**Product:** six-legged micro robotic beetle, a battery toy

**Who it is for**
- Children from eight up, and adults with a desk. They want a small thing that seems alive out of the pack, with no remote and nothing to set up.

**What it must do**
- Walk at 25 mm/s or more on a smooth table.
- At a touch of 0.05 N on either feeler, or a hand clap nearby, back away for 2 to 5 s, then walk on at least 45° off its old heading.
- Have one control: on/off.

**Size and power**
- At most 75 mm long, 70 mm wide and 38 mm high, feelers and feet included, anywhere in the stride.
- At most 20 g with cells.
- 3 V from two LR44 cells (11.6 mm across, 5.4 mm high), which ship with it.
- 0.08 W while walking, and at least one hour of walking per set.

**Safety**
- EN 71-1 and EN IEC 62115. The cells come out only with a tool, the fastener stays with its cover, and no wire end is exposed as a point.

**Business**
- 300,000 a year.
- Sells at about $10, so at most $2.50 ex works.
- The top cover's colour is decided at the very end of the line.

**Who makes it**
- A toy moulder with its own assembly benches.
- No mould may have more than two side slides.
- The benches can't glue or weld plastics.

## Design

**Twenty grams on rubber feet**

At the mass limit the beetle weighs 0.2 N. The worst walking load is feet that grip and won't slide. With a friction coefficient of 1, a crank throw of 1.1 mm and the longest leg's leverage of 21.3/5.8, that is 0.2 × 1.1 × 3.7 = 0.8 mN·m at the crank. Lifting half the weight adds 0.1. With joint friction I design for 1.2 mN·m.

**Turning without a second motor**

Two motors, one for each side, would steer well. But one motor and its gears already take 18.3 mm of the 20.4 mm between the side walls. A second set would have to sit behind the first, and it would double the dearest bought part. The $2.50 aim settles it: one motor.

So the turn must come from reversing. The motor drives the right crank directly and the left one through a one-way clutch. Forward, both sides walk. In reverse the left legs stand and the right side backs round them. Three seconds at 165 rpm is about 8 turns. At 12 mm a turn on a 52 mm track that gives some 110°. On the restart the right side walks alone until the clutch engages, which takes back up to 26°. That leaves about 83°, less whatever the feet slip.

**Six feet from two crank pins**

A crank for every leg would need four more cranks and gears to reach them. Instead each side has one crank. The middle leg rides on its pin, and a guide link ties the top of that leg to the front axle. The front and rear legs rock on fixed pins 13 mm from the crank, driven by links from the same crank. They therefore swing opposite to the middle leg. With the two cranks 180° apart, the beetle always has three feet to stand on.

The throw is limited by the feet, which are 5.7 mm across. With the crank pin forward, front and middle foot are just under 2 mm apart. A throw of 1.5 mm would close that by about 2.7 mm, and they would collide. With 1.1 mm the middle foot rises and falls 2.2 mm.

Links and cranks are acetal, which runs well on steel and, greased and this lightly loaded, on itself. Legs are ABS on 1.2 mm headed steel pins, and the feet are TPE for grip. The front link runs in an inner plane, the rear and guide links in an outer one, with 0.1 mm between faces.

**Eighty-one to one across the body**

A 6 × 10 mm coreless motor (3 V, 18,000 rpm, 30 ohm) gives 3/1,885 = 1.6 mN·m per ampere. With 8 ohm in the cells and a small loss in the board's transistors it stalls near 75 mA and, less its own friction, about 0.1 mN·m.

Three stages of 3:1, each 90% efficient, would stall at 0.1 × 27 × 0.73 = 2.0 mN·m. Walking would then sit at 60% of stall and draw some 45 mA, or 0.14 W, well over the 0.08 W allowed. Four stages give 0.1 × 81 × 0.65 = 5.3 mN·m. Walking takes 23% of that, at about 165 rpm.

A lengthwise motor would need a worm or a crown gear. Laid across, every gear is a plain spur gear and every shaft is parallel. Three identical nylon compound gears (9 and 27 teeth, module 0.3) sit on two 1 mm axles, so one tool makes them all. At stall the last mesh carries 5.3/4.05 = 1.3 N, or 6 × 1.3 × 0.74 / (1.2 × 0.4²) = 30 MPa at the root of a pinion tooth loaded at its tip.

The motor lies behind the crank and the cells ahead of it, which spreads the heavy pieces over the feet.

**A clutch that finds its step again**

A friction clutch would let the two sides drift out of phase. Mine engages at one angle only: a five-turn spring of 0.3 mm wire stands between a collar on the right shaft and a housing on the left one. Forward, the wire's ends butt on a step in each. Backward, they ride up a ramp and drop off. Within two forward turns at most the cranks are opposed again.

At stall, 5.3 N·mm would bend the bare wire to about 2,000 MPa. So the coil sits in a cup with 0.05 mm round it. It opens onto the wall and carries the drive as thrust: 5.3/1.3 = 4.1 N, or 58 MPa. In reverse it drags with about 0.65 N × (0.2 × 1.3 + 0.3/4.7) = 0.2 mN·m, which the standing left legs must resist.

**Feelers lighter than the beetle's own push**

The beetle can push with no more than its grip, 0.1 to 0.2 N, so a snap switch is a poor bumper. Each feeler is a whisker that ends in a close coil round a stiff brass electrode, with a 0.45 mm gap. A touch of about 0.01 N closes it. The whisker's free end is a loop. Feelers, microphone, cell contacts and switch electrodes are all soldered to one FR4 board, so the only wires are the two motor leads.

**Cells behind a screw that stays**

The two cells lie face to face in an 11.2 mm bay, behind a belly door with a hook and one screw. The screw has a 1.7 mm thread and a 1.25 mm waist. It cuts through the door's 1.4 mm hole once, and then the waist runs free there and the thread can't fall out. Spring steel contacts press on the cells with about 1 N.

**Moulds with two slides or fewer**

At 300,000 a year the ABS, acetal, nylon and TPE pieces are injection moulded, pins and shafts are made on a header, and contacts are stamped. The body splits at a seam 17.5 mm up. The lower half needs exactly two slides, for the leg pins' holes on either side. The upper half needs none: its latch is formed through a window in the deck. The same crank, links, front and rear legs and feet serve left and right. Of the moulded pieces, only the middle legs are handed.

**From the bottom up, cover last**

The crank line is pressed together and laid into the lower half. Each gear axle drops into its slots, then the motor into its cradles. The upper half closes over them with a rear latch, and its tongues hold the shafts down. One screw clamps board, standoff and both halves. The motor leads are soldered from above. Links, legs and pins follow, then the cells and door. The cover goes on last, on seven pegs pressed into six-sided holes, so there is no glue.

**Check against the brief**

- Size: met, about 66 × 58 × 32 mm, with a middle foot at its lowest.
- Mass: met by estimate, 16 g; to be weighed.
- Speed: 165 rpm × 12 mm is 33 mm/s; to be tested.
- Touch: calculated at about 0.01 N; to be tested.
- Clap, backing time and new heading: to be tested, once the board's amplifier, timer and transistor bridge are designed; they aren't in the model yet.
- One control: met, a slide switch.
- 3 V from two LR44: met.
- Power: estimated at 25 mA × 3 V = 0.075 W; to be tested.
- One hour: 0.12 Ah / 25 mA is 4.8 h on paper, less at this drain; to be tested.
- Safety: tool, captive screw and looped whiskers are met in the design; the standards' tests are to be done.
- Colour at the end of the line: met.
- Two slides, no glue or welding: met.
- Cost: not costed. One motor, shared pieces, a latch and only two screws serve it.

Weak spots:

- The legs are slender. A 10 N push on the back can put 5 N on one middle foot: 5 × 8.3 / (2.1 × 1.5²/6) = 53 MPa at the upper slot, past where ABS yields. They won't bear a leaning hand. This stays open: the shin must get stronger before release. Closing that slot would bring it down to 37 MPa.
- While they stand, the middle feet sweep 8 mm and the front feet under 6, so some foot always scrubs.
- The clutch spring's preload is 0.5 mm, but tolerances can move it by 0.4. The clutch must be proved to engage with the last 0.1 mm.
- The rear latch strains its root by about 3% as it closes. It is meant for assembly and rare service, not play, but 3% is about ABS's yield strain. The arm needs to be thinner or longer.

design.py (build123d, millimetres) builds the pieces and their assembly, and ends with product, the parts list, where each made piece names the folder of its shop programs. Its other words: bodies: what moves as one, the first standing still; joins: how the copies of a body hold; joints: a tree, each at 0 in the pose drawn; after: joints that move first; holds_by: the pair that keeps a setting, or hand, or load; stops: copies that meet at the end of a range; loops: pins that close a linkage; couples: gears, screws, belts and cables; cables: drawn only; order: each copy with the way it comes from, and how far; show: about six seconds of the product at work; bends: pressed aside as the other moves; limbs: a latch, tab or flap that bends as part of its piece; yearly: how many are made in a year; spec: the ratings, loads, sizes and flows of such a product; turn: leaves its place by turning; drives: what moves each axis; balances: it walks, flies, swims or balances. Part 1 of 2:

FILE: design.py
"""Six-legged toy beetle: one motor, an 81:1 spur train, a one-way spring clutch and two crank linkages.

x runs from nose to tail, y to the beetle's right, z up; the origin lies on the floor under the crank axis.
"""

from functools import cache
from math import acos, atan2, cos, degrees, dist, pi, radians, sin, tan

from build123d import *


# ---- Linkage
AXLE_Z = 15.7  # height of the leg axles, the crank and the gear axles
AXLE_X = 13  # front and rear axle from the crank
THROW = 1.1  # the legs swing 23 degrees, and the middle ones lift 2.2
LEVER = 5.8  # from a leg's pivot up to its peg
REAR_LINK = 13.1
FRONT_LINK, GUIDE_LINK = 13.9, 14
PLAY, MOULDED_PLAY = 0.1, 0.15  # between faces and on steel pins; on the diameter where plastic runs in plastic
GEAR_PLAY = 0.05  # on the diameter, where it opens a mesh
TIGHT, RUBBER_TIGHT = 0.05, 0.15  # press fits in plastic and in rubber
LEAD_IN = 0.3
LINK_T, LINK_BAR, LINK_EDGE = 1.3, 1.6, 0.55
OBLONG_W, OBLONG_DROP, RELIEF_W = 4, 1.9, 1.1  # the eye at a leg's peg, with its relief slot
GUIDE_EYE, AXLE_EYE = 4.1, 3.8
CRANK_EYE = 4.7
INNER_LINK_Y = 13.1  # inner faces of the links and the legs
OUTER_LINK_Y = INNER_LINK_Y + LINK_T + PLAY
LEG_Y = OUTER_LINK_Y + LINK_T + PLAY

# ---- Legs: (outward, up) from the pivot on the leg's inner face
LEG_W, LEG_TOP_W, LEG_END_W = 3, 1.7, 2.95
LEG_LENGTH = 15.5
FOOT_D, FOOT_T, FOOT_OUT, FOOT_FLAT = 5.7, 2.4, 10.3, 8.2
FOOT_TOP = FOOT_T - LEG_LENGTH
KNEE, SHIN_TOP, SHIN_END = (0, -2.8), (2.6, -4), (8.6, FOOT_TOP)
ANKLE_OUT, HIP = 7.1, (1.6, -1.4)
STEP_W, STEP_H = 0.2, 0.35  # the step along both outer edges of the shin
BRIDGE_PAD = [(3.4, -5.7), (4.35, -5.6), (5.65, -8.1), (5, -8.1)]
LEG_SLOT_W, LEG_SLOTS = 0.9, [(-2, -5.7), (-8.1, -12.7)]
TOOTH_H, TOOTH_OUT = 0.65, 0.35
MIDDLE_TEETH, REAR_TEETH = [-9.3, -10.4], [-9, -9.75, -10.5, -11.25]
HUB_D, HUB_OUT, HUB_EDGE, SPACER_D = 3.2, 2, 0.3, 3.3
ARM_RIB_D, ARM_RIB = 1.1, [(1.35, 0), (0.85, LEVER)]  # the round rib up the arm, and its centre line
PEG_D, LONG_PEG, SHORT_PEG = 1.5, 4.4, 2.9
TONGUE_W, TONGUE_T, TONGUE_L = 2.4, 1, 3.8  # inside the foot
PIN_D, PIN_HEAD_D, PIN_HEAD_H, PIN_CROWN, PIN_NUB = 1.2, 2.2, 1.1, 0.45, 0.35
LEG_PIN_L, CRANK_PIN_L = 7, 5
PIN_SOCKET_AF = 1.12  # the knurled pins crush three flats of their six-sided holes, and stop on the floors
PIN_Y = LEG_Y + HUB_OUT + PLAY
LEG_PIN_GRIP, CRANK_PIN_GRIP = OUTER_LINK_Y - PLAY - PIN_Y + LEG_PIN_L, LEG_Y - PLAY - PIN_Y + CRANK_PIN_L

# ---- Shell: a shallow dome with a nose that curls down
SHELL_R, SHELL_T, SHELL_EDGE, SHELL_CORNER = 73, 1.2, 0.2, 0.35  # SHELL_R: the arch across the back
CROWN_Z = 31.4
BACK = [(-32, 23.5), (-14.5, 30.2), (3, 37.9), (20.5, 26.1), (38, 25.8)]  # control points of the top along the centre line
SLOT_W = 1
NOSE_ROOT_X, NOSE_ROOT_Y, NOSE_TIP_Y = -18.2, 2.25, 1.4
NOSE_TOP = [(-20, 27.7), (-21.5, 26.3), (-22.6, 24.5), (-23.7, 22.6)]
NOSE_UNDER = [(-19.4, 26.7), (-20.6, 25.6), (-21.6, 24), (-22.7, 22.1)]
JAW = [(NOSE_ROOT_X, NOSE_ROOT_Y + SLOT_W), (-22.5, 3.4), (-22.5, 5)]
CHEEK = (-21, 6.6)
NOTCH = [(-18.9, 8), (-17.1, 6.45), (-14, 8.05), (-15.4, 10.1)]
HEAD_SIDE, HEAD_CORNER = (-11.5, 12), (-7.4, 13.2)
SHOULDER_SLOT = [(-7, 5.8), (-2.3, 7), (2.5, 8.9), (2.1, 9.85), (-2, 8.15), (-5.9, 7.1)]
WING = [(-5.7, 16.4), (0, 16.7), (6, 16.1), (13, 14.2), (20, 11), (26, 7.4), (29.2, 4.3), (30.8, 0)]
WING_SLOTS = [((8.4, 10.7), 35), ((21, 5.8), 20)]  # inner end, direction
CENTRE_SLOT_X = 0
FLAP_T, FLAP_POST_D, FLAP_SET = 1.1, 1.6, 1.15  # the post and its peg stand FLAP_SET behind the flap's face
FLAP_LIFT, FLAP_FOOT_D = 1.1, 2  # the flaps under the wing cases end above the deck, on round feet
SHELL_PEG_D, SHELL_PEG_L, SOCKET_AF, SOCKET_DEPTH = 1.3, 2.2, 1.2, 2.5  # round pegs crush into hexagonal holes
# peg x, y, the way the flap faces, its width, the height at which its socket ends
SIDE_FLAPS = [(-15, 6.2, 117, 3.4, 15.2), (-1, 11.05, 90, 2.8, 19.2), (13.6, 10.85, 90, 2.6, 15.2)]
NOSE_FLAP, NOSE_FLAP_TOP = (-19.4, 0, 180, 2.2), 27.3

# ---- Body
WALL, DRAFT, RIB_DRAFT = 1.1, 1, 0.6
BELLY_Z, SEAM_Z, DECK_Z = 9.2, 17.5, 21.7
SIDE_Y, TAIL_X = 11.3, 19
PLAN = [(-20.5, 2.4), (-17.3, 5.5), (-13.5, 8.2), (-9.8, 10.3), (-6, SIDE_Y), (12, SIDE_Y), (15.5, 9.6), (TAIL_X, 6.5)]
KEEL_X, KEEL_SWEEP, BOW_SLOPE = -10.1, 8.5, 34
BILGE_Y, BILGE_SLOPE = 6.8, 38
STERN_X, STERN_SLOPE = 11.9, 42
PROW = [(-22.9, DECK_Z), (-20.4, 16.3), (-17.8, 16.3), (-17.8, DECK_Z)]
PROW_W = 3.7
TROUGH_X, TROUGH_Z = -15, 19.7  # the deck steps down under the feelers
AXLE_BOSS_D = 3.2
SOCKET_W, SOCKET_T = 3.5, 3
UPRIGHTS = [((-7.75, 10.25), 15, 4), ((4.5, 10.75), 0, 4)]  # middle, direction, length: they guide the board
UPRIGHT_Z = 28.4
DOWEL_L = 1.4
LATCH_W, LATCH_T, BARB, CATCH_Z = 2.6, 1.15, 0.5, 15.8
LATCH_X = TAIL_X - WALL - 2 * PLAY
SCREW_X, SCREW_D, SCREW_PILOT, SCREW_CLEAR, BOSS_D = 3.3, 1.7, 1.35, 1.9, 3.6
BOARD_SCREW_L, DOOR_SCREW_L, SCREW_HEAD_D, SCREW_PITCH = 8, 7, 3.2, 0.64
STANDOFF_D = 4

# ---- Cells: two IEC LR44 face to face, and their door
CELL_D, CELL_H = 11.6, 5.4
CELL_X, CELL_Z = -8.3, 17
BAY_R, BAY_Y, BAY_WALL_Y = 5.95, 5.6, 6.85  # the walls stop the cells before they overbend a contact
DOOR_PLAN = [(-15.4, 4.2), (CELL_X - BAY_R, BAY_Y), (CELL_X + BAY_R, BAY_Y)]
DOOR_TAB_W, HOOK_W, HOOK_L = 4.6, 3, 0.9
# The door screw is captive: its thread cuts its way through the door's boss once, and its waist then runs free there
WAIST_D, DOOR_THREAD_L, DOOR_HOLE, DOOR_BOSS_D, DOOR_BOSS_H = 1.25, 2.8, 1.4, 3.2, 0.6
MARK_X, MARK_Y, MARK_L, MARK_W, MARK_DEPTH = -0.2, 4.6, 2.6, 0.6, 0.2  # plus and minus beside the bay
CONTACT_T, CONTACT_W, CONTACT_R, CONTACT_TAIL_W = 0.15, 3, 0.6, 2.4
CONTACT_Y = 6.1  # the leaf's back at the board
CONTACT_RUN = [(2.2, -5), (6.25, 35), (3.4, 0)]  # straight, then bend
CONTACT_FREE = 6  # degrees: 0.65 of preload, 1 N, and still 0.25 on the shortest cells
POCKET_W, POCKET_Y, POCKET_Z = 3.6, 7.45, 13  # the leaf's tip lies in this pocket of the bay's wall, with or without cells

# ---- Gear train: four stages of 9:27
MODULE, PINION_TEETH, WHEEL_TEETH = 0.3, 9, 27
PRESSURE_ANGLE, BACKLASH, ROOT_CLEARANCE = 20, 0.05, 0.25
# Long wheel teeth keep the contact ratio at 1.3 with the bearings' play taken up, and at 1.05 with the centres 0.17 too wide
SHIFT, PINION_ADDENDUM, WHEEL_ADDENDUM = 0.3, 0.95, 1.25  # in modules
GATE_R, DIMPLE_D, DIMPLE_DEPTH = 2.6, 1.2, 0.12  # the wheels' three pin gates break off in dimples
STAGE = WHEEL_TEETH // PINION_TEETH
CENTRES = MODULE * (PINION_TEETH + WHEEL_TEETH) / 2
WHEEL_T, GEAR_STEP, FIRST_GEAR_Y = 1.2, 1.5, 2.95
GEAR_L = 2 * GEAR_STEP - PLAY
OUTPUT_Y = FIRST_GEAR_Y + 3 * GEAR_STEP
GEAR_AXLE_D, GEAR_AXLE_L, GEAR_AXLE_Y = 1, 8, 2  # ISO 2338
BULKHEAD_Y, BULKHEAD_T = 1.35, 1.5
FORK_Z = 17  # the bearing ribs rise this high, and their slots guide each shaft down to its seat
MOTOR_D, MOTOR_L, MOTOR_SHAFT_D, MOTOR_SHAFT_L, MOTOR_Y = 6, 10, 0.8, 2.4, 1.7
MOTOR_ANGLE = 3.5 * 360 / WHEEL_TEETH
MOTOR_X, MOTOR_Z = CENTRES * (1 + cos(radians(MOTOR_ANGLE))), AXLE_Z + CENTRES * sin(radians(MOTOR_ANGLE))
MOTOR_PINION_L, MOTOR_PINION_AF = 1.2, 0.75  # the flats of its hexagonal bore crush on the shaft
MOTOR_HUB_D, MOTOR_HUB_L, MOTOR_SLOT_W = 1.9, 0.4, 2.4  # the pinion's teeth stand off the bulkhead on a hub, which clears its slot
CRADLE_Y, CRADLE_W, CRUSH = (-6.5, -1), 4.2, 0.1
LEAD_D, LEAD_Y, LEAD_PITCH, LEAD_WINDOW, LEAD_HOLE_Y = 0.4, -9.7, 2.4, 3.6, -7.2
LEAD_NOTCH_W = 2  # the leads are laid into this notch of the board from the side, and soldered from above

# ---- Crank line and clutch
SHAFT_D, SHAFT_END_Y = 1.5, 12.4
SHAFT_FLAT = 0.5  # from the axis: the flats hold the cranks opposed, and gear and collar stop where they end
HUB_END_Y, GEAR_HUB_D = 10, 4.4  # thrust faces inside the side walls
JOURNAL_D, WEB_Y = 3.2, 11.4
WEB_D, CRANK_PEG_D = 5.8, 2.8
COLLAR_Y, COLLAR_D, COLLAR_L, SPIGOT_L = -1, 3.3, 2, 0.45
# The shafts' end play takes 0.2 of the spring's preload; 0.5 +-0.4 and 0.4 N are left. It is drawn free, reaching into the cup's floor
CLUTCH_WIRE, CLUTCH_R, CLUTCH_PITCH, CLUTCH_TURNS, CLUTCH_PRELOAD = 0.3, 1.3, 0.68, 5, 0.7
RAMP_H, RAMP_ANGLE = 0.3, 270
HOUSING_D, PILOT_DEPTH, SADDLE_Y, SADDLE_W = 4.6, 1.6, -4.2, 3
SPRING_L = CLUTCH_TURNS * CLUTCH_PITCH + CLUTCH_WIRE - CLUTCH_PRELOAD
CUP_D = 2 * CLUTCH_R + CLUTCH_WIRE + PLAY  # under load the coil opens against the cup, which carries it
CUP_DEPTH = SPRING_L + SPIGOT_L - MOULDED_PLAY
SPRING_SEAT_Y = COLLAR_Y - COLLAR_L
CUP_FLOOR_Y = SPRING_SEAT_Y - SPRING_L
SHAFTS_MEET_Y = CUP_FLOOR_Y - PILOT_DEPTH
RIGHT_SHAFT_L = SHAFT_END_Y - SHAFTS_MEET_Y - 3 * PLAY
LEFT_SHAFT_L = SHAFT_END_Y + SHAFTS_MEET_Y
RIGHT_FLATS, LEFT_FLATS = [(0, SHAFT_END_Y - OUTPUT_Y), (SHAFT_END_Y - COLLAR_Y, RIGHT_SHAFT_L)], [(0, LEFT_SHAFT_L)]  # from the crank's end

# ---- Board, switch and microphone
BOARD_Z, BOARD_T, BOARD_CORNER = 24, 1, 0.5
BOARD_PLAN = [(-18.2, 1.4), (-20.7, 1.4), (-20.7, 3.6), (-18, 5.6), (-14.6, 5.1), (-12.9, 6.1), (-13.9, 8.1), (-10.3, 10),
              (-9.7, 8.7), (-5.4, 9.9), (6.7, 9.9), (7.6, 10.8), (11.2, 10.8), (12.4, 9.7), (14.8, 9.7), (16, 10.6), (19.5, 10.6)]
PROUD = 0.6  # soldered ends above the board
CONTACT_TAIL_L, CONTACT_SLOT_W = BOARD_T + PROUD, 0.6  # a cell contact's tail stands in a slot, its shoulders against the board
SWITCH_X, SWITCH_TRAVEL, SWITCH_POLE_Y, RAIL_Y = 15.8, 2.8, 5.7, 6.4
SLIDER_W, SLIDER_L, SLIDER_WALL, STEM_W, KNOB_X, KNOB_L, KNOB_W, STUD_D = 4, 10, 0.9, 3, 5, 2, 4, 1
SLIDER_H = BOARD_Z - DECK_Z - PLAY
# The slider's front wall runs on as a spring arm, whose nub clicks into two notches of the rail: 3 N to slide
DETENT_ROOT_Y, DETENT_Y, DETENT_H, DETENT_LIFT = 3.2, 8.2, 1.7, 0.2
NUB_H, NUB_TIP, NUB_FLANK, DETENT_BEND = 0.55, 0.2, 40, 5.5
RIVET_D, RIVET_HEAD_D, RIVET_HEAD_H = 1, 1.8, 0.35
BRIDGE_T, BRIDGE_W, BRIDGE_R = 0.1, 1.8, 0.6
BRIDGE_RUN = [(0.9, -32), (4.45, 12), (2.1, 12), (4.45, -32), (0.9, 0)]  # straight, then bend
BRIDGE_FREE = 5  # degrees: 0.4 of preload, 0.1 N on each electrode
MIC_X, MIC_D, MIC_H, MIC_PITCH = 15.6, 6, 2.2, 2.2

# ---- Feelers: along the coil from its rear end
FEELER_X, FEELER_Y, FEELER_Z, FEELER_DIP = -17.9, 3.9, 21.9, 9
FEELER_WIRE, COIL_R, COIL_PITCH, COIL_TURNS = 0.3, 1.15, 0.35, 19.25
FEELER_LEG = 3.9  # up into the board
WHISKER_STUB, WHISKER_ROLL, LOOP_R = 1.1, 104, 0.9
WHISKER_KNEE, WHISKER_BOW = (72, 0.5), (87, 16)  # angle, radius
ELECTRODE_D, ELECTRODE_R, ELECTRODE_BACK, ELECTRODE_REACH = 1.1, 1.3, 1, 6.9
SLEEVE_BACK, SLEEVE_L = 0.9, 2.6
SLEEVE_D, SLEEVE_BORE = 2 * COIL_R - FEELER_WIRE + TIGHT, ELECTRODE_D - TIGHT

ON_BASE = (Align.CENTER, Align.CENTER, Align.MIN)
HANGING = (Align.CENTER, Align.CENTER, Align.MAX)


# ======== Shapes that several pieces share
def both_sides(half):
    """A closed outline from its right half."""
    return [*half, *[(x, -y) for x, y in reversed(half) if y]]


def level(z):
    return Plane.XY.offset(z)


def across(y):
    """A sketch plane at y whose own x and y are the beetle's x and z; it extrudes toward -y."""
    return Plane.XZ.offset(-y)


def rib(x0, x1, y0, y1, root, tip, draft=RIB_DRAFT):
    """A drafted block with these sizes at the height of its root."""
    with BuildPart() as block:
        with BuildSketch(level(root)):
            with Locations(((x0 + x1) / 2, (y0 + y1) / 2)):
                Rectangle(abs(x1 - x0), abs(y1 - y0))
        extrude(amount=tip - root, taper=draft)
    return block.part


def bevelled_rib(x0, x1, y0, y1, root, tip):
    """A drafted rib along x, whose bevelled top leads the gears in beside it."""
    half, shoulder = (y1 - y0) / 2, tip - 1.5 * LEAD_IN
    neck = half - (shoulder - root) * tan(radians(RIB_DRAFT))
    with BuildPart() as block:
        with BuildSketch(Plane((x0, y0 + half, 0), (0, 1, 0), (1, 0, 0))):
            Polygon(*[(y, z) for z, y in both_sides([(root, half), (shoulder, neck), (tip, neck - LEAD_IN)])], align=None)
        extrude(amount=x1 - x0, dir=(1, 0, 0))
        add(rib(x0, x1, y0 - 1, y1 + 1, root, tip), mode=Mode.INTERSECT)
    return block.part


def rod(x, z, d, y0, y1):
    """A cylinder across the body."""
    with BuildPart() as cylinder:
        with BuildSketch(across(max(y0, y1))):
            with Locations((x, z)):
                Circle(d / 2)
        extrude(amount=abs(y1 - y0))
    return cylinder.part


def lead_in(z, d, way, depth=LEAD_IN):
    """The chamfer at the mouth of a bore; way is 1 if the bore runs up from there."""
    with BuildPart() as cone:
        with Locations(Location((0, 0, z), (0 if way > 0 else 180, 0, 0))):
            Cone(d / 2 + depth / 2, d / 2 - depth / 6, depth, align=ON_BASE)
    return cone.part


def pin_socket(depth):
    """The blind hole for a leg's pin, down from its mouth at z = 0."""
    with BuildPart() as hole:
        with BuildSketch():
            RegularPolygon(PIN_SOCKET_AF / 2, 3, major_radius=False, rotation=30)
            RegularPolygon((PIN_D + TIGHT) / 2, 3, major_radius=False, rotation=-30, mode=Mode.INTERSECT)
        extrude(amount=-depth)
        add(lead_in(0, PIN_D, -1))
    return hole.part


def outward(x, y, z, side, turn=0):
    """Places a piece with its z toward that side, and its x at an angle from the tail toward the top."""
    return Plane((x, y, z), (cos(radians(turn)), 0, sin(radians(turn))), (0, side, 0)).location


def flap_places():
    """Each side flap's place (its x points outward), width and socket end."""
    return [(Location((x, s * y), s * way), width, end) for x, y, way, width, end in SIDE_FLAPS for s in (1, -1)]


# ======== Shell
SHELL_AXIS = Axis((0, 0, CROWN_Z - SHELL_R), (1, 0, 0))


def swept_across(section):
    """A section on the centre plane, turned to both sides about the shell's long axis."""
    with BuildPart() as band:
        revolve(section.rotate(SHELL_AXIS, -20), SHELL_AXIS, 40)
    return band.part


def back_line(depth):
    return Edge.make_bezier(*[Vector(x, z - depth) for x, z in BACK])


def nose_line(points, depth):
    """The nose's top or underside, which leaves the back smoothly."""
    root = back_line(depth).find_intersection_points(Axis((NOSE_ROOT_X, 0, 0), (0, 1, 0)))[0]
    tangents = [-back_line(depth).tangent_at(root), Vector(points[-1]) - points[-2]]
    return Edge.make_spline([root, *map(Vector, points)], tangents)


def between(upper, lower):
    """The section on the centre plane between two lines."""
    with BuildSketch(Plane.XZ) as section:
        with BuildLine():
            add([upper, lower])
            for end in (0, 1):
                Line(upper @ end, lower @ end)
        make_face()
    return section.sketch


def dome(top, bottom):
    """The layer of the shell's dome between two depths."""
    return swept_across(between(back_line(top), back_line(bottom)))


def shell_plan():
    with BuildSketch() as plan:
        with BuildLine():
            root = (NOSE_ROOT_X, NOSE_ROOT_Y)
            Polyline((WING[-1][0], 0), (NOSE_ROOT_X, 0), root)
            ThreePointArc(root, (NOSE_ROOT_X + SLOT_W / 2, NOSE_ROOT_Y + SLOT_W / 2), JAW[0])
            Polyline(*JAW)
            ThreePointArc(JAW[-1], CHEEK, NOTCH[0])
            Polyline(*NOTCH)
            ThreePointArc(NOTCH[-1], HEAD_SIDE, HEAD_CORNER)
            Line(HEAD_CORNER, SHOULDER_SLOT[0])
            ThreePointArc(*SHOULDER_SLOT[:3])
            Line(*SHOULDER_SLOT[2:4])
            ThreePointArc(*SHOULDER_SLOT[3:])
            Line(SHOULDER_SLOT[-1], WING[0])
            Spline(*WING)
        make_face()
        for end, way in WING_SLOTS:
            with Locations(Location(end, way)):
                Rectangle(10, SLOT_W, align=(Align.MIN, Align.CENTER), mode=Mode.SUBTRACT)
        mirror(about=Plane.XZ)
        with Locations((CENTRE_SLOT_X, 0)):
            Rectangle(40, SLOT_W, align=(Align.MIN, Align.CENTER), mode=Mode.SUBTRACT)
        fillet([v for v in plan.vertices() if abs(v.X - NOSE_ROOT_X) > 0.01], SHELL_CORNER)
    return plan.sketch


def flap(place, width, footed=False):
    """A flap with its post and peg, from above the shell down into the deck."""
    lift, post = (FLAP_LIFT, FLAP_FOOT_D) if footed else (0, FLAP_POST_D)
    with BuildPart() as leg:
        with BuildSketch(level(CROWN_Z)):
            with Locations(place * Pos(FLAP_SET - FLAP_T / 2, 0)):
                Rectangle(FLAP_T + 0.1, width + 0.1)
        extrude(amount=DECK_Z + lift - CROWN_Z, taper=RIB_DRAFT)
        with Locations(Pos(0, 0, DECK_Z) * place):
            Cone(post / 2, post / 2 + 0.09, CROWN_Z - DECK_Z, align=ON_BASE)
            Cylinder(SHELL_PEG_D / 2, SHELL_PEG_L, align=HANGING)
        chamfer(leg.edges().group_by(Axis.Z)[0], 0.2)
    return leg.part


def top_rim(part):
    """The edges round the top of the dome or the nose, without the one at which they meet."""
    top = part.faces().filter_by(GeomType.REVOLUTION).sort_by(SortBy.AREA)[-2:].sort_by(Axis.Z)[-1]
    return [edge for edge in top.edges() if abs(edge.center().X - NOSE_ROOT_X) > 0.01]


def nose():
    with BuildPart() as tongue:
        add(swept_across(between(nose_line(NOSE_TOP, 0), nose_line(NOSE_UNDER, SHELL_T))))
        with BuildSketch():
            Polygon(*both_sides([(NOSE_TOP[-1][0] - 0.3, NOSE_TIP_Y), (NOSE_ROOT_X, NOSE_ROOT_Y)]), align=None)
        extrude(amount=CROWN_Z, mode=Mode.INTERSECT)
        fillet(top_rim(tongue), SHELL_EDGE)
    return tongue.part


@cache
def make_shell():
    with BuildPart() as shell:
        extrude(shell_plan(), amount=CROWN_Z + 1)
        add(dome(0, SHELL_T), mode=Mode.INTERSECT)
        fillet(top_rim(shell), SHELL_EDGE)
        add(nose())
        below = dome(SHELL_T / 2, 15)
        for place, width, _ in flap_places():
            add(flap(place, width, footed=place.position.X > WING[0][0]) & below)
        x, y, way, width = NOSE_FLAP
        under_nose = Plane((x, 0, NOSE_FLAP_TOP), z_dir=(-1, 0, 1.5))
        add(flap(Location((x, y), way), width).split(under_nose, Keep.BOTTOM))
    return shell.part


# ======== Body
def hull_facets():
    """Bow, bilge and stern planes, their normals pointing into the body."""
    bow, bilge, stern, sweep = (radians(a) for a in (BOW_SLOPE, BILGE_SLOPE, STERN_SLOPE, KEEL_SWEEP))
    return [*[Plane((KEEL_X, 0, BELLY_Z), z_dir=(sin(bow), s * sin(bow) * tan(sweep), cos(bow))) for s in (1, -1)],
            *[Plane((0, -s * BILGE_Y, BELLY_Z), z_dir=(0, s * sin(bilge), cos(bilge))) for s in (1, -1)],
            Plane((STERN_X, 0, BELLY_Z), z_dir=(-sin(stern), 0, cos(stern)))]


def body_plan(z, inset):
    with BuildSketch(level(z)) as plan:
        Polygon(*both_sides(PLAN), align=None)
        if inset:
            offset(amount=-inset, kind=Kind.INTERSECTION)
    return plan.sketch


@cache
def hull(inset=0):
    """The boat-shaped body up to its deck, or the room so far inside its skin."""
    with BuildPart() as boat:
        extrude(body_plan(DECK_Z, inset), amount=BELLY_Z + inset - DECK_Z, taper=DRAFT)
        for facet in hull_facets():
            split(bisect_by=facet.offset(inset))
    return boat.part


def gear_well(grow):
    """The room round the output gear, which swells the right bilge."""
    tip = MODULE * (WHEEL_TEETH / 2 - SHIFT + WHEEL_ADDENDUM)
    return rod(0, AXLE_Z, 2 * (tip + 0.2 + grow), OUTPUT_Y - PLAY - grow, OUTPUT_Y + WHEEL_T + 0.25 + grow)


def sockets():
    with BuildPart() as posts:
        for place, _, end in flap_places():
            with BuildSketch(level(TROUGH_Z)) as section:
                with Locations(place):
                    RectangleRounded(SOCKET_T, SOCKET_W, 0.5)
            extrude(amount=DECK_Z - TROUGH_Z)
            extrude(section.sketch, amount=end - TROUGH_Z, taper=DRAFT)
    return posts.part


def peg_holes():
    with BuildPart() as holes:
        with BuildSketch(level(DECK_Z)):
            with Locations(NOSE_FLAP[:2], *[place for place, _, _ in flap_places()]):
                RegularPolygon(SOCKET_AF / 2, 6, major_radius=False)
        extrude(amount=-SOCKET_DEPTH)
    return holes.part


def dowel_places():
    """The halves are located under the nose socket and the rear sockets."""
    x, y = SIDE_FLAPS[-1][:2]
    return [(*at, SEAM_Z) for at in (NOSE_FLAP[:2], (x, y), (x, -y))]


@cache
def casing():
    """The outside of both halves as one solid."""
    with BuildPart() as outside:
        add(hull())
        for s in (1, -1):
            add(rib(-25, TROUGH_X, s * PROW_W / 2, s * SIDE_Y, TROUGH_Z, DECK_Z, 0), mode=Mode.SUBTRACT)
        with BuildPart() as prow:
            with BuildSketch(across(0)):
                Polygon(*PROW, align=None)
            extrude(amount=PROW_W / 2, both=True)
            add(rib(-25, TROUGH_X, -PROW_W / 2, PROW_W / 2, DECK_Z, BELLY_Z, DRAFT), mode=Mode.INTERSECT)
        add(sockets())
        add(gear_well(WALL))
    return outside.part


def door_plan(z, grow, tab=True):
    with BuildSketch(level(z)) as plan:
        Polygon(*both_sides(DOOR_PLAN), align=None)
        if tab:
            SlotCenterPoint((0, 0), (SCREW_X, 0), DOOR_TAB_W + 2 * PLAY)
        if grow:
            offset(amount=grow, kind=Kind.INTERSECTION)
    return plan.sketch


def bearing_ribs():
    """The ribs in which both halves close on the shafts, as x0, x1, y0, y1."""
    third, second = OUTPUT_Y + GEAR_STEP, OUTPUT_Y
    return [(CELL_X + BAY_R + 0.5, 2 * CENTRES + 1.8, BULKHEAD_Y, BULKHEAD_Y + BULKHEAD_T),
            (CENTRES - 1.5, CENTRES + 1.5, third, SIDE_Y - WALL / 2),
            (2 * CENTRES - 1.6, 2 * CENTRES + 1.6, second, second + 1.2)]


def bearing_seats():
    """Where the right shaft and the gear axles lie in those ribs, as x, diameter, y0, y1."""
    bulkhead, third, second = (sizes[2:] for sizes in bearing_ribs())
    near, far = GEAR_AXLE_Y - 0.05, GEAR_AXLE_Y + GEAR_AXLE_L + 0.05
    return [(0, SHAFT_D + GEAR_PLAY, *bulkhead), (CENTRES, GEAR_AXLE_D, near, bulkhead[1]), (CENTRES, GEAR_AXLE_D, third[0], far),
            (2 * CENTRES, GEAR_AXLE_D, near, bulkhead[1]), (2 * CENTRES, GEAR_AXLE_D, *second)]


def fork(x, d, y0, y1):
    """The slot in a bearing rib: a round seat, upright flanks and a flared mouth."""
    r, mouth = d / 2, d / 2 + LEAD_IN
    with BuildPart() as slot:
        with BuildSketch(Plane((x, y1, AXLE_Z), (1, 0, 0), (0, -1, 0))):
            rise = FORK_Z - AXLE_Z
            Polygon((r, 0), (r, rise - 1.5 * LEAD_IN), (mouth, rise), (-mouth, rise), (-r, rise - 1.5 * LEAD_IN), (-r, 0), align=None)
            Circle(r)
        extrude(amount=y1 - y0)
    return slot.part


def journal_bores():
    return [rod(0, AXLE_Z, JOURNAL_D + MOULDED_PLAY, s * (HUB_END_Y - 0.5), s * WEB_Y) for s in (1, -1)]


def motor_bed():
    return rod(MOTOR_X, MOTOR_Z, MOTOR_D, MOTOR_Y - MOTOR_L - 0.05, MOTOR_Y + 0.05)


def pilot_hole():
    """It takes the board screw from above and the door screw from below; their tips stay 0.8 apart.

    Its lower part is wide, so that the door screw's thread is out of the body before it meets the door's boss.
    """
    with BuildPart() as hole:
        with Locations((SCREW_X, 0, BELLY_Z)):
            Cylinder(SCREW_PILOT / 2, DECK_Z - BELLY_Z, align=ON_BASE)
            Cone(SCREW_CLEAR / 2 + 0.1, SCREW_CLEAR / 2, DOOR_SCREW_L - DOOR_THREAD_L, align=ON_BASE)
            Cone(DOOR_BOSS_D / 2 + 0.45, DOOR_BOSS_D / 2 + 0.1, WALL + DOOR_BOSS_H + PLAY, align=ON_BASE)
    return hole.part


def polarity_marks():
    """Sunk into the belly behind the bay: plus on the left, minus on the right."""
    with BuildPart() as marks:
        with BuildSketch(level(BELLY_Z)):
            with Locations((MARK_X, -MARK_Y), (MARK_X, MARK_Y)):
                Rectangle(MARK_L, MARK_W)
            with Locations((MARK_X, -MARK_Y)):
                Rectangle(MARK_W, MARK_L)
        extrude(amount=MARK_DEPTH)
    return marks.part


def door_recess():
    with BuildPart() as recess:
        extrude(door_plan(BELLY_Z, 0), amount=WALL)
        with Locations((CELL_X + BAY_R - PLAY, 0, 0)):
            Box(20, 20, 40, align=(Align.MIN, Align.CENTER, Align.MIN), mode=Mode.INTERSECT)
    return recess.part


def catch_window():
    return rib(LATCH_X, TAIL_X + 1, -LATCH_W / 2 - PLAY, LATCH_W / 2 + PLAY, BELLY_Z, CATCH_Z, 0)


def axle_ends():
    return [(x, s) for x in (-AXLE_X, AXLE_X) for s in (1, -1)]


def pin_hole(x, s):
    return outward(x, s * (OUTER_LINK_Y - PLAY), AXLE_Z, s) * pin_socket(LEG_PIN_GRIP)


@cache
def make_lower_body():
    floor = BELLY_Z + WALL / 2
    bay_front, bay_rear = CELL_X - BAY_R, CELL_X + BAY_R
    with BuildPart() as inside:
        for s in (1, -1):
            add(rib(bay_front - 1.5, bay_rear - 0.1, s * (BAY_Y - 0.5), s * BAY_WALL_Y, floor, SEAM_Z))
        add(rib(bay_rear - 0.5, bay_rear + WALL, -BAY_Y - WALL, BAY_Y + WALL, floor, AXLE_Z - HOUSING_D / 2 - 0.4))
        with BuildSketch(level(floor)):
            SlotCenterPoint((SCREW_X / 2, 0), (SCREW_X, 0), DOOR_TAB_W + 2 * WALL)
        extrude(amount=1.5 * WALL)
        add(rod(CENTRES, AXLE_Z, MODULE * (WHEEL_TEETH + 3), BULKHEAD_Y + 1, FIRST_GEAR_Y + GEAR_STEP), mode=Mode.SUBTRACT)
        # saddle: the left shaft's inner bearing, under the clutch housing
        add(rib(-SADDLE_W / 2, SADDLE_W / 2, SADDLE_Y - 0.6, SADDLE_Y + 0.6, floor, AXLE_Z - 1.5))
        add(rod(0, AXLE_Z, HOUSING_D + MOULDED_PLAY, SADDLE_Y - 1, SADDLE_Y + 1), mode=Mode.SUBTRACT)
        for sizes in bearing_ribs():
            add(bevelled_rib(*sizes, floor, FORK_Z))
        add(rib(2 * CENTRES + 0.7, 2 * CENTRES + 1.8, BULKHEAD_Y + 1, FIRST_GEAR_Y + GEAR_STEP - 0.05, floor, AXLE_Z))
        for y in CRADLE_Y:
            add(rib(MOTOR_X - CRADLE_W / 2, MOTOR_X + CRADLE_W / 2, y - 0.65, y + 0.65, floor, SEAM_Z - 0.1))
        add(rib(MOTOR_X - 0.6, MOTOR_X + 0.6, -SIDE_Y, MOTOR_Y - MOTOR_L - 0.05, floor, SEAM_Z - 0.1))
        add(hull(WALL / 2), mode=Mode.INTERSECT)
    with BuildPart() as body:
        add(casing())
        split(bisect_by=level(SEAM_Z), keep=Keep.BOTTOM)
        for x, s in axle_ends():
            add(rod(x, AXLE_Z, AXLE_BOSS_D, s * BAY_Y, s * (OUTER_LINK_Y - PLAY)))
        add(hull(WALL).split(Plane.YZ.offset(PROW[2][0]), Keep.TOP), mode=Mode.SUBTRACT)
        add(inside.part)
        add(gear_well(0), mode=Mode.SUBTRACT)
        # screw boss, which reaches the underside of the deck
        with Locations((SCREW_X, 0, floor)):
            Cone(BOSS_D / 2, BOSS_D / 2 - 0.11, DECK_Z - WALL - floor, align=ON_BASE)
            Cone(DOOR_BOSS_D / 2 + WALL + 0.1, DOOR_BOSS_D / 2 + WALL, 1.5 * WALL + DOOR_BOSS_H + PLAY, align=ON_BASE)
        add(pilot_hole(), mode=Mode.SUBTRACT)
        # opening for the cells, and the seat of the door's tab
        extrude(door_plan(SEAM_Z, PLAY, tab=False), amount=BELLY_Z - SEAM_Z, taper=0.7, mode=Mode.SUBTRACT)
        add(door_recess(), mode=Mode.SUBTRACT)
        add(polarity_marks(), mode=Mode.SUBTRACT)
        # pockets for the tips of the cell contacts
        add(rib(CELL_X - POCKET_W / 2, CELL_X + POCKET_W / 2, -POCKET_Y, POCKET_Y, SEAM_Z, POCKET_Z), mode=Mode.SUBTRACT)
        # notches that take the upper half's bearing caps
        for s in (1, -1):
            add(rib(-JOURNAL_D / 2 - WALL, JOURNAL_D / 2 + WALL, s * (HUB_END_Y - 0.5), s * WEB_Y, AXLE_Z, SEAM_Z, 0), mode=Mode.SUBTRACT)
        add(journal_bores(), mode=Mode.SUBTRACT)
        for seat in bearing_seats():
            add(fork(*seat), mode=Mode.SUBTRACT)
        add(motor_bed(), mode=Mode.SUBTRACT)
        for x, s in axle_ends():
            add(pin_hole(x, s), mode=Mode.SUBTRACT)
        with Locations(*dowel_places()):
            Cone((SHELL_PEG_D - PLAY) / 2, SHELL_PEG_D / 2 - 0.15, DOWEL_L, align=ON_BASE)
        # the latch passes inside the tail wall and catches under it
        add(rib(LATCH_X - LATCH_T - BARB, LATCH_X + PLAY, -LATCH_W / 2 - PLAY, LATCH_W / 2 + PLAY, BELLY_Z, SEAM_Z, 0), mode=Mode.SUBTRACT)
        add(catch_window(), mode=Mode.SUBTRACT)
    return body.part


def cell_room():
    """The upper half of the cell bay."""
    with BuildPart() as room:
        add(rod(CELL_X, CELL_Z, 2 * BAY_R, -BAY_Y - 1, BAY_Y + 1))
        add(rib(CELL_X - 8, CELL_X + 8, -BAY_Y - 0.07, BAY_Y + 0.07, CELL_Z, BOARD_Z), mode=Mode.INTERSECT)
    return room.part


def pinion_room():
    return rod(MOTOR_X, MOTOR_Z, MOTOR_D, BULKHEAD_Y + BULKHEAD_T, MOTOR_Y + MOTOR_SHAFT_L + 0.3)


def latch_window():
    """The room over the barb, which is open through the deck."""
    return rib(LATCH_X, TAIL_X + 1, -LATCH_W / 2 - PLAY, LATCH_W / 2 + PLAY, CATCH_Z - PLAY, DECK_Z, 0)


def nub_outline():
    """The detent's nub on the slider's front face, and its notch."""
    face, foot = -SLIDER_W / 2, NUB_TIP / 2 + NUB_H / tan(radians(NUB_FLANK))
    return [(face, DETENT_Y + foot), (face - NUB_H, DETENT_Y + NUB_TIP / 2), (face - NUB_H, DETENT_Y - NUB_TIP / 2), (face, DETENT_Y - foot)]


@cache
def make_upper_body():
    ceiling = DECK_Z - WALL
    bay_front, bay_rear = CELL_X - BAY_R, CELL_X + BAY_R
    with BuildPart() as humps:
        add(rod(CELL_X, CELL_Z, 2 * (BOARD_Z - CELL_Z), -BAY_Y - WALL, BAY_Y + WALL))
        add(rod(MOTOR_X, MOTOR_Z, MOTOR_D + 2 * WALL, MOTOR_Y - MOTOR_L - 0.05 - WALL, MOTOR_Y + MOTOR_SHAFT_L + 0.3 + WALL))
        split(bisect_by=level(DECK_Z))
    with BuildPart() as room:
        extrude(body_plan(SEAM_Z, WALL + 0.08), amount=ceiling - SEAM_Z, taper=DRAFT)
        split(bisect_by=Plane.YZ.offset(bay_front + 1))
        add(sockets(), mode=Mode.SUBTRACT)
        add(rib(bay_front, bay_rear + WALL, -BAY_WALL_Y, BAY_WALL_Y, DECK_Z, SEAM_Z), mode=Mode.SUBTRACT)
    with BuildPart() as body:
        add(casing())
        split(bisect_by=level(SEAM_Z))
        add(humps.part)
        add(room.part, mode=Mode.SUBTRACT)
        # bearing caps, whose tongues hold the shafts down in their slots; the first is relieved round the screw boss
        for x0, x1, y0, y1 in bearing_ribs():
            add(rib(max(x0, bay_rear + 0.6), x1, y0, y1, ceiling + 0.2, FORK_Z + PLAY))
        for x, d, y0, y1 in bearing_seats():
            add(rib(x - (d - PLAY) / 2, x + (d - PLAY) / 2, y0 + PLAY / 2, y1 - PLAY / 2, FORK_Z + PLAY, AXLE_Z + d / 2))
        with Locations((SCREW_X, 0, FORK_Z)):
            Cone(BOSS_D / 2 + PLAY, BOSS_D / 2 + PLAY / 2, ceiling - FORK_Z, align=ON_BASE, mode=Mode.SUBTRACT)
        add(rib(CENTRES - 2, CENTRES + 2, HUB_END_Y + 0.05, SIDE_Y, SEAM_Z, AXLE_Z, 0), mode=Mode.SUBTRACT)
        for s in (1, -1):
            cap = JOURNAL_D / 2 + WALL - 0.05
            add(rib(-cap, cap, s * (SIDE_Y - WALL - 0.08), s * (SIDE_Y - 0.08), SEAM_Z, AXLE_Z))
        add(journal_bores(), mode=Mode.SUBTRACT)
        # rooms of the cells, the clutch, the motor and its pinion
        add(cell_room(), mode=Mode.SUBTRACT)
        add(rod(0, AXLE_Z, HOUSING_D + 0.5, -HUB_END_Y, 0), mode=Mode.SUBTRACT)
        add(motor_bed(), mode=Mode.SUBTRACT)
        add(rib(MOTOR_X - MOTOR_D / 2 - 0.05, MOTOR_X + MOTOR_D / 2 + 0.05, 0, MOTOR_Y + 0.05, AXLE_Z, MOTOR_Z + 0.5), mode=Mode.SUBTRACT)
        slot = MOTOR_SLOT_W / 2
        add(rib(MOTOR_X - slot, MOTOR_X + slot, 0, FIRST_GEAR_Y + 1, AXLE_Z, MOTOR_Z + slot), mode=Mode.SUBTRACT)
        add(pinion_room(), mode=Mode.SUBTRACT)
        # crush ribs, which hold the motor down in its cradles
        motor_top = MOTOR_Z + MOTOR_D / 2
        for y in CRADLE_Y:
            add(rib(MOTOR_X - 0.3, MOTOR_X + 0.3, y - 0.6, y + 0.6, motor_top + 0.2, motor_top - CRUSH, 20))
        # uprights beside the board, and the slider's rails, which carry the board's rear
        with BuildSketch(level(DECK_Z)):
            for (x, y), way, length in UPRIGHTS:
                with Locations(*[Location((x, s * y), s * way) for s in (1, -1)]):
                    Rectangle(length, WALL + 0.05)
        extrude(amount=UPRIGHT_Z - DECK_Z, taper=RIB_DRAFT)
        rail = SLIDER_W / 2 + PLAY
        add(rib(SWITCH_X - rail - WALL, SWITCH_X - rail, -RAIL_Y, DETENT_Y + 1.4, DECK_Z, BOARD_Z))
        with BuildSketch(level(DECK_Z)):
            with Locations((SWITCH_X, 0), (SWITCH_X, -SWITCH_TRAVEL)):
                Polygon(*nub_outline(), align=None)
        extrude(amount=BOARD_Z - DECK_Z, mode=Mode.SUBTRACT)
        for y0, y1 in ((-RAIL_Y, -STEM_W / 2 - SWITCH_TRAVEL), (STEM_W / 2, RAIL_Y)):
            add(rib(SWITCH_X + rail, SWITCH_X + rail + WALL, y0, y1, DECK_Z, BOARD_Z, 0))
        # rear latch; a fingernail reaches it through the gap in the tail wall
        add(rib(LATCH_X - 0.5, TAIL_X, -LATCH_W / 2 - WALL, LATCH_W / 2 + WALL, SEAM_Z, ceiling, 0), mode=Mode.SUBTRACT)
        add(latch_window(), mode=Mode.SUBTRACT)
        with BuildPart() as latch:
            with BuildSketch(across(0)):
                top, end, back = CATCH_Z - PLAY, CATCH_Z - 1.2, LATCH_X - LATCH_T
                Polygon((LATCH_X, ceiling), (LATCH_X, top), (LATCH_X + BARB, top), (LATCH_X + BARB, top - 0.2), (LATCH_X - 0.1, end),
                        (back + 0.06, end), (back, ceiling), align=None)
            extrude(amount=LATCH_W / 2, both=True)
            add(rib(LATCH_X - 2, TAIL_X, -LATCH_W / 2, LATCH_W / 2, ceiling, BELLY_Z), mode=Mode.INTERSECT)
        # holes: shell pegs, dowels, screw, motor leads, cell contacts
        add(peg_holes(), mode=Mode.SUBTRACT)
        with Locations(*dowel_places()):
            Cylinder(SHELL_PEG_D / 2, DECK_Z - SOCKET_DEPTH - SEAM_Z, align=ON_BASE, mode=Mode.SUBTRACT)
        with BuildSketch(level(DECK_Z)):
            with Locations((SCREW_X, 0)):
                Circle(SCREW_CLEAR / 2)
        extrude(amount=-WALL, mode=Mode.SUBTRACT)
        add(rib(MOTOR_X - LEAD_WINDOW / 2, MOTOR_X + LEAD_WINDOW / 2, MOTOR_Y - MOTOR_L - 0.05, -HUB_END_Y, ceiling, BOARD_Z, 0), mode=Mode.SUBTRACT)
        for s in (1, -1):
            add(rib(CELL_X - POCKET_W / 2, CELL_X + POCKET_W / 2, s * (CONTACT_Y - 1.6), s * POCKET_Y, SEAM_Z, BOARD_Z, 0), mode=Mode.SUBTRACT)
    return body.part


@cache
def make_battery_door():
    front = DOOR_PLAN[0][0]
    with BuildPart() as fittings:
        add(rib(front - HOOK_L, front + 1, -HOOK_W / 2, HOOK_W / 2, BELLY_Z, SEAM_Z, 0))
        add(hull(2 * WALL - 0.1), mode=Mode.SUBTRACT)
        for y in (-CELL_H / 2, CELL_H / 2):
            add(rib(CELL_X - 3.2, CELL_X + 3.8, y - WALL / 2, y + WALL / 2, BELLY_Z, CELL_Z - 4))
        add(rod(CELL_X, CELL_Z, CELL_D, -BAY_Y, BAY_Y), mode=Mode.SUBTRACT)
        add(hull(WALL), mode=Mode.INTERSECT)
    with BuildPart() as door:
        extrude(door_plan(BELLY_Z, -PLAY), amount=AXLE_Z - BELLY_Z)
        add(hull(), mode=Mode.INTERSECT)
        add(hull(WALL), mode=Mode.SUBTRACT)
        add(fittings.part)
        with Locations((SCREW_X, 0, BELLY_Z + WALL)):
            Cone(DOOR_BOSS_D / 2, DOOR_BOSS_D / 2 - 0.15, DOOR_BOSS_H, align=ON_BASE)
        with Locations(Location((SCREW_X, 0, BELLY_Z), (180, 0, 0))):
            CounterSinkHole(DOOR_HOLE / 2, SCREW_HEAD_D / 2, WALL + DOOR_BOSS_H, counter_sink_angle=90)
    return door.part

def make_standoff():
    with BuildPart() as standoff:
        Cylinder(STANDOFF_D / 2, BOARD_Z - DECK_Z, align=ON_BASE)
        chamfer(standoff.edges().group_by(Axis.Z)[-1], 0.2)
        Hole(SCREW_CLEAR / 2)
    return standoff.part


# ======== Legs and links
def leg(peg, teeth=(), rails=(), spacer=0):
    """A right leg about its pivot; y is outward."""
    tongue_z = FOOT_TOP - FOOT_T / 2
    heel = tongue_z - TONGUE_T / 2
    lean = (SHIN_END[0] - SHIN_TOP[0]) / (SHIN_TOP[1] - SHIN_END[1])
    with BuildPart() as part:
        with BuildSketch(Plane.YZ):
            with BuildLine():
                Polyline(SHIN_TOP, SHIN_END, (FOOT_FLAT, FOOT_TOP), (FOOT_FLAT, heel), (ANKLE_OUT + 0.4, heel),
                         (ANKLE_OUT, FOOT_TOP - 0.5), KNEE, (0, LEVER + 1), (0.9, LEVER + 1), (1.5, 0), HIP)
                TangentArc(HIP, SHIN_TOP, tangent=(0.1, -1.4))
            make_face()
            Polygon(*BRIDGE_PAD, align=None)
        extrude(amount=LEG_W / 2, both=True)
        for rail in rails:
            with BuildSketch(Plane.YZ.offset(rail * LEG_SLOT_W / 2)):
                for z in teeth:
                    y = SHIN_TOP[0] + (SHIN_TOP[1] - z) * lean
                    Polygon((y - 0.6, z), (y + TOOTH_OUT, z), (y + TOOTH_OUT - 0.15, z + 0.3), (y - 0.6, z + TOOTH_H), align=None)
            extrude(amount=rail * LEG_W / 2)
        # the step along each outer edge
        for s in (1, -1):
            with BuildSketch(Plane((s * (LEG_W / 2 - STEP_W), -STEP_H, 0), (0, 1, 0), (1, 0, 0))):
                with BuildLine():
                    Polyline(SHIN_TOP, SHIN_END, (FOOT_OUT, FOOT_TOP), (FOOT_OUT, 0), (1.5, 0), HIP)
                    TangentArc(HIP, SHIN_TOP, tangent=(0.1, -1.4))
                make_face()
            extrude(amount=LEG_W, dir=(s, 0, 0), mode=Mode.SUBTRACT)
        with BuildSketch(across(FOOT_OUT)):
            Polygon(*[(x, z) for z, x in both_sides([(-LEG_LENGTH, LEG_END_W / 2), (KNEE[1], LEG_W / 2), (0, LEG_W / 2), (LEVER, LEG_TOP_W / 2)])], align=None)
            with Locations((0, LEVER)):
                Circle(LEG_TOP_W / 2)
            for top, bottom in LEG_SLOTS:
                with Locations((0, (top + bottom) / 2)):
                    RectangleRounded(LEG_SLOT_W, top - bottom, 0.3, mode=Mode.SUBTRACT)
        extrude(amount=FOOT_OUT + 1, mode=Mode.INTERSECT)
        # rib up the arm, hub, peg
        root, top = (Vector(0, *point) for point in ARM_RIB)
        with Locations(Plane(root, z_dir=top - root)):
            Cylinder(ARM_RIB_D / 2, (top - root).length, align=ON_BASE)
        hub = rod(0, 0, HUB_D, 0, HUB_OUT)
        add(hub.fillet(HUB_EDGE, hub.edges().group_by(Axis.Y)[-1]))
        if spacer:
            add(rod(0, 0, SPACER_D, -spacer, 0))
        add(rod(0, LEVER, PEG_D, 0, 1.5))
        with Locations(Location((0, 0, LEVER), (90, 0, 0))):
            Cone(PEG_D / 2, PEG_D / 2 - 0.04, peg, align=ON_BASE)
        chamfer(part.faces().sort_by(Axis.Y)[0].edges(), 0.2)
        add(rod(0, 0, PIN_D + PLAY, -spacer, HUB_OUT), mode=Mode.SUBTRACT)
        with Locations(outward(0, HUB_OUT, 0, 1)):
            add(lead_in(0, PIN_D + PLAY, -1, LEAD_IN / 2), mode=Mode.SUBTRACT)
        with BuildSketch(Plane((0, FOOT_FLAT, tongue_z), (1, 0, 0), (0, 1, 0))):
            Rectangle(TONGUE_W, TONGUE_T)
        extrude(amount=TONGUE_L, taper=RIB_DRAFT)
    return part.part


@cache
def make_front_leg():
    return leg(LONG_PEG)


@cache
def make_right_middle_leg():
    return leg(SHORT_PEG, MIDDLE_TEETH, rails=[1])


def make_left_middle_leg():
    with BuildPart() as part:
        mirror(make_right_middle_leg(), about=Plane.YZ)
    return part.part


@cache
def make_rear_leg():
    return leg(SHORT_PEG, REAR_TEETH, rails=[1, -1], spacer=LINK_T + PLAY)


def foot_pocket():
    with BuildPart() as pocket:
        with BuildSketch(Plane((0, FOOT_FLAT - FOOT_OUT, FOOT_T / 2), (1, 0, 0), (0, 1, 0))):
            Rectangle(TONGUE_W - RUBBER_TIGHT, TONGUE_T - RUBBER_TIGHT)
        extrude(amount=TONGUE_L + 0.1, taper=RIB_DRAFT)
    return pocket.part


def make_foot():
    with BuildPart() as foot:
        Cylinder(FOOT_D / 2, FOOT_T, align=ON_BASE)
        fillet(foot.edges().group_by(Axis.Z)[-1], 0.6)
        fillet(foot.edges().group_by(Axis.Z)[0], 0.3)
        split(bisect_by=across(FOOT_FLAT - FOOT_OUT), keep=Keep.BOTTOM)
        add(foot_pocket(), mode=Mode.SUBTRACT)
    return foot.part


def link(length, eye, bore, oblong):
    """A link along x from its lower eye to the eye at a leg's peg, about its middle plane."""
    down = -90 - degrees(atan2(LEVER, AXLE_X))  # the way that the oblong eye hangs
    hang = Location((length, 0), down)
    aim = (hang * Pos(OBLONG_DROP / 2 if oblong else 0, 0)).position
    with BuildPart() as part:
        with BuildSketch() as outline:
            Circle(eye / 2)
            SlotCenterPoint(aim / 2, aim, LINK_BAR)
            with Locations(hang * Pos(OBLONG_DROP / 2 if oblong else 0, 0)):
                if oblong:
                    SlotCenterToCenter(OBLONG_DROP, OBLONG_W)
                else:
                    Circle(GUIDE_EYE / 2)
            bar = Axis((0, 0, 0), aim)
            corners = [v for v in outline.vertices() if abs(v.distance_to(Edge(bar)) - LINK_BAR / 2) < 1e-4]
            fillet(corners, 0.6)
        extrude(amount=LINK_T / 2, both=True)
        fillet(part.faces().filter_by(Plane.XY).edges(), LINK_EDGE)
        with BuildSketch():
            Circle(bore / 2)
            with Locations(hang):
                Circle((PEG_D + MOULDED_PLAY) / 2)
            if oblong:
                with Locations(hang * Pos(OBLONG_DROP / 2 + 0.15, 0)):
                    SlotCenterToCenter(OBLONG_DROP + 0.3, RELIEF_W)
        extrude(amount=LINK_T, both=True, mode=Mode.SUBTRACT)
        for at, d in (((0, 0), bore), ((length, 0), PEG_D + MOULDED_PLAY)):
            with Locations(at):
                add([lead_in(s * LINK_T / 2, d, -s, LEAD_IN) for s in (1, -1)], mode=Mode.SUBTRACT)
    return part.part


def make_front_link():
    return link(FRONT_LINK, CRANK_EYE, CRANK_PEG_D + MOULDED_PLAY, True)


def make_rear_link():
    return link(REAR_LINK, CRANK_EYE, CRANK_PEG_D + MOULDED_PLAY, True)


def make_guide_link():
    return link(GUIDE_LINK, AXLE_EYE, PIN_D + PLAY, False)


def pin_profile(length):
    """(r, z) of a leg pin from its tip to its crown; the head bears on z = 0."""
    r, head = PIN_D / 2, PIN_HEAD_D / 2
    return [(0, -length), (r - 0.15, -length), (r, 0.25 - length), (r, 0), (head, 0), (head, PIN_HEAD_H), (0, PIN_HEAD_H)]


def pin(length, nub=0):
    with BuildPart() as part:
        with BuildSketch(Plane.XZ) as section:
            Polygon(*pin_profile(length), align=None)
            rim = section.vertices().group_by(Axis.X)[-1].sort_by(Axis.Y)
            fillet(rim[1], PIN_CROWN)
            fillet(section.vertices().group_by(Axis.X)[-1].sort_by(Axis.Y)[0], 0.2)
        revolve(axis=Axis.Z)
        if nub:
            with Locations((0, 0, PIN_HEAD_H)):
                Cone(PIN_D / 2, PIN_D / 2 - 0.05, nub, align=ON_BASE)
    return part.part


def make_leg_pin():
    return pin(LEG_PIN_L, PIN_NUB)


def make_crank_pin():
    return pin(CRANK_PIN_L)


# ======== Gear train
def gear_outline(teeth, z=0):
    """The involute teeth of a pinion or a wheel, one of them on +x."""
    shift, addendum, mate = (SHIFT, PINION_ADDENDUM, WHEEL_ADDENDUM) if teeth == PINION_TEETH else (-SHIFT, WHEEL_ADDENDUM, PINION_ADDENDUM)
    pitch, angle = MODULE * teeth / 2, radians(PRESSURE_ANGLE)
    base, tip, root = pitch * cos(angle), pitch + MODULE * (shift + addendum), pitch + MODULE * (shift - mate - ROOT_CLEARANCE)
    thickness = MODULE * (pi / 2 + 2 * shift * tan(angle)) - BACKLASH / 2

    def flank(r, tooth, side):
        roll = acos(min(base / r, 1))
        a = 2 * pi * tooth / teeth + side * (thickness / pitch / 2 + tan(angle) - angle - tan(roll) + roll)
        return r * cos(a), r * sin(a)

    edges = []
    for k in range(teeth):
        edges += [Edge.make_line(flank(root, k, -1), flank(base, k, -1)),
                  Edge.make_three_point_arc(*[flank(r, k, -1) for r in (base, (base + tip) / 2, tip)]),
                  Edge.make_line(flank(tip, k, -1), flank(tip, k, 1)),
                  Edge.make_three_point_arc(*[flank(r, k, 1) for r in (tip, (base + tip) / 2, base)]),
                  Edge.make_line(flank(base, k, 1), flank(root, k, 1)),
                  Edge.make_line(flank(root, k, 1), flank(root, k + 1, -1))]
    return level(z) * Face(Wire(edges))


def gate_places():
    return PolarLocations(GATE_R, 3).local_locations


def wheel():
    """A wheel's toothed disc, with the dimples for its gates in the face z = 0."""
    with BuildPart() as disc:
        extrude(gear_outline(WHEEL_TEETH), amount=WHEEL_T)
        with Locations(gate_places()):
            Cone(DIMPLE_D / 2, DIMPLE_D / 2 - DIMPLE_DEPTH, DIMPLE_DEPTH, align=ON_BASE, mode=Mode.SUBTRACT)
    return disc.part


def make_motor_pinion():
    with BuildPart() as pinion:
        Cylinder(MOTOR_HUB_D / 2, MOTOR_HUB_L, align=ON_BASE)
        extrude(gear_outline(PINION_TEETH, MOTOR_HUB_L), amount=MOTOR_PINION_L - MOTOR_HUB_L)
        with BuildSketch():
            RegularPolygon(MOTOR_PINION_AF / 2, 6, major_radius=False)
        extrude(amount=MOTOR_PINION_L, mode=Mode.SUBTRACT)
        add(lead_in(0, MOTOR_SHAFT_D + TIGHT, 1, LEAD_IN / 2), mode=Mode.SUBTRACT)
    return pinion.part


def make_compound_gear():
    with BuildPart() as gear:
        add(wheel())
        extrude(gear_outline(PINION_TEETH, WHEEL_T), amount=GEAR_L - WHEEL_T)
        Hole((GEAR_AXLE_D + GEAR_PLAY) / 2)
        add(lead_in(0, GEAR_AXLE_D + GEAR_PLAY, 1), mode=Mode.SUBTRACT)
    return gear.part


def keyed_bore(mouth, end, turn=0):
    """A tight D bore for a shaft, between two heights. Its flat faces +x, or is turned; the lead-in spares the flat, which is a stop."""
    way = 1 if end > mouth else -1
    with BuildPart() as bore:
        with BuildSketch(level(mouth)):
            Circle((SHAFT_D - TIGHT) / 2)
        extrude(amount=end - mouth)
        add(lead_in(mouth, SHAFT_D - TIGHT, way))
        split(bisect_by=Plane.YZ.rotated((0, 0, turn)).offset(SHAFT_FLAT - TIGHT / 2), keep=Keep.BOTTOM)
    return bore.part


def make_output_gear():
    length = HUB_END_Y - OUTPUT_Y
    with BuildPart() as gear:
        add(wheel())
        Cylinder(GEAR_HUB_D / 2, length, align=ON_BASE)
        chamfer(gear.edges().group_by(Axis.Z)[-1], LEAD_IN)
        add(keyed_bore(0, length), mode=Mode.SUBTRACT)
    return gear.part


def make_crank():
    """Journal, web and peg; z runs outward from the journal's inner end, and the flat of the bore faces the peg."""
    web, face, end = WEB_Y - HUB_END_Y, INNER_LINK_Y - PLAY - HUB_END_Y, LEG_Y - PLAY - HUB_END_Y
    with BuildPart() as crank:
        Cylinder(JOURNAL_D / 2, web, align=ON_BASE)
        with Locations((0, 0, web)):
            Cylinder(WEB_D / 2, face - web, align=ON_BASE)
        with Locations((THROW, 0, face)):
            Cylinder(CRANK_PEG_D / 2, end - face, align=ON_BASE)
        chamfer(crank.edges().group_by(Axis.Z)[-1], 0.15)
        add(keyed_bore(0, SHAFT_END_Y - HUB_END_Y), mode=Mode.SUBTRACT)
        with Locations((THROW, 0, end)):
            add(pin_socket(CRANK_PIN_GRIP), mode=Mode.SUBTRACT)
    return crank.part


def shaft(length, flats=()):
    """A pointed shaft with flats on +x, each between two heights."""
    with BuildPart() as part:
        Cylinder(SHAFT_D / 2, length, align=ON_BASE)
        chamfer(part.edges().filter_by(GeomType.CIRCLE), LEAD_IN)
        for start, end in flats:
            add(rib(SHAFT_FLAT, SHAFT_D, -SHAFT_D, SHAFT_D, start, end, 0), mode=Mode.SUBTRACT)
    return part.part


def make_right_shaft():
    return shaft(RIGHT_SHAFT_L, RIGHT_FLATS)


def make_left_shaft():
    return shaft(LEFT_SHAFT_L, LEFT_FLATS)


def ramp(way, outer):
    """The clutch tooth on the face z = 0: a step on +x, from which it runs down round the axis. way: 1 stands up, -1 hangs."""
    inner, steps = SHAFT_D / 2 + 0.15, 12
    with BuildPart() as tooth:
        for k in range(steps + 1):
            with BuildSketch(Plane.XZ.rotated((0, 0, -way * RAMP_ANGLE * k / steps))):
                top = way * (RAMP_H - (RAMP_H + 0.02) * k / steps)
                Polygon((inner, -way * 0.3), (outer, -way * 0.3), (outer, top), (inner, top), align=None)
        loft()
    return tooth.part


def make_spring_collar():
    with BuildPart() as collar:
        spigot = (CUP_D - MOULDED_PLAY) / 2
        Cylinder(spigot, SPIGOT_L, align=HANGING)
        with Locations((0, 0, -SPIGOT_L)):
            Cylinder(COLLAR_D / 2, COLLAR_L - SPIGOT_L, align=HANGING)
        add(ramp(1, spigot - 0.02))
        add(keyed_bore(-COLLAR_L, RAMP_H, 180), mode=Mode.SUBTRACT)
    return collar.part


def make_clutch_housing():
    """The cup's floor is z = 0, and its mouth looks down."""
    length = HUB_END_Y + CUP_FLOOR_Y
    with BuildPart() as housing:
        Cylinder(HOUSING_D / 2, CUP_DEPTH, align=HANGING)
        Cone(HOUSING_D / 2, GEAR_HUB_D / 2, length, align=ON_BASE)
        chamfer(housing.edges().group_by(Axis.Z)[-1], LEAD_IN)
        Cylinder(CUP_D / 2, CUP_DEPTH, align=HANGING, mode=Mode.SUBTRACT)
        add(lead_in(-CUP_DEPTH, CUP_D - 0.1, 1), mode=Mode.SUBTRACT)
        add(ramp(-1, CUP_D / 2 + 0.1))
        Cylinder((SHAFT_D + PLAY) / 2, PILOT_DEPTH, align=ON_BASE, mode=Mode.SUBTRACT)
        add(keyed_bore(length, PILOT_DEPTH), mode=Mode.SUBTRACT)
    return housing.part
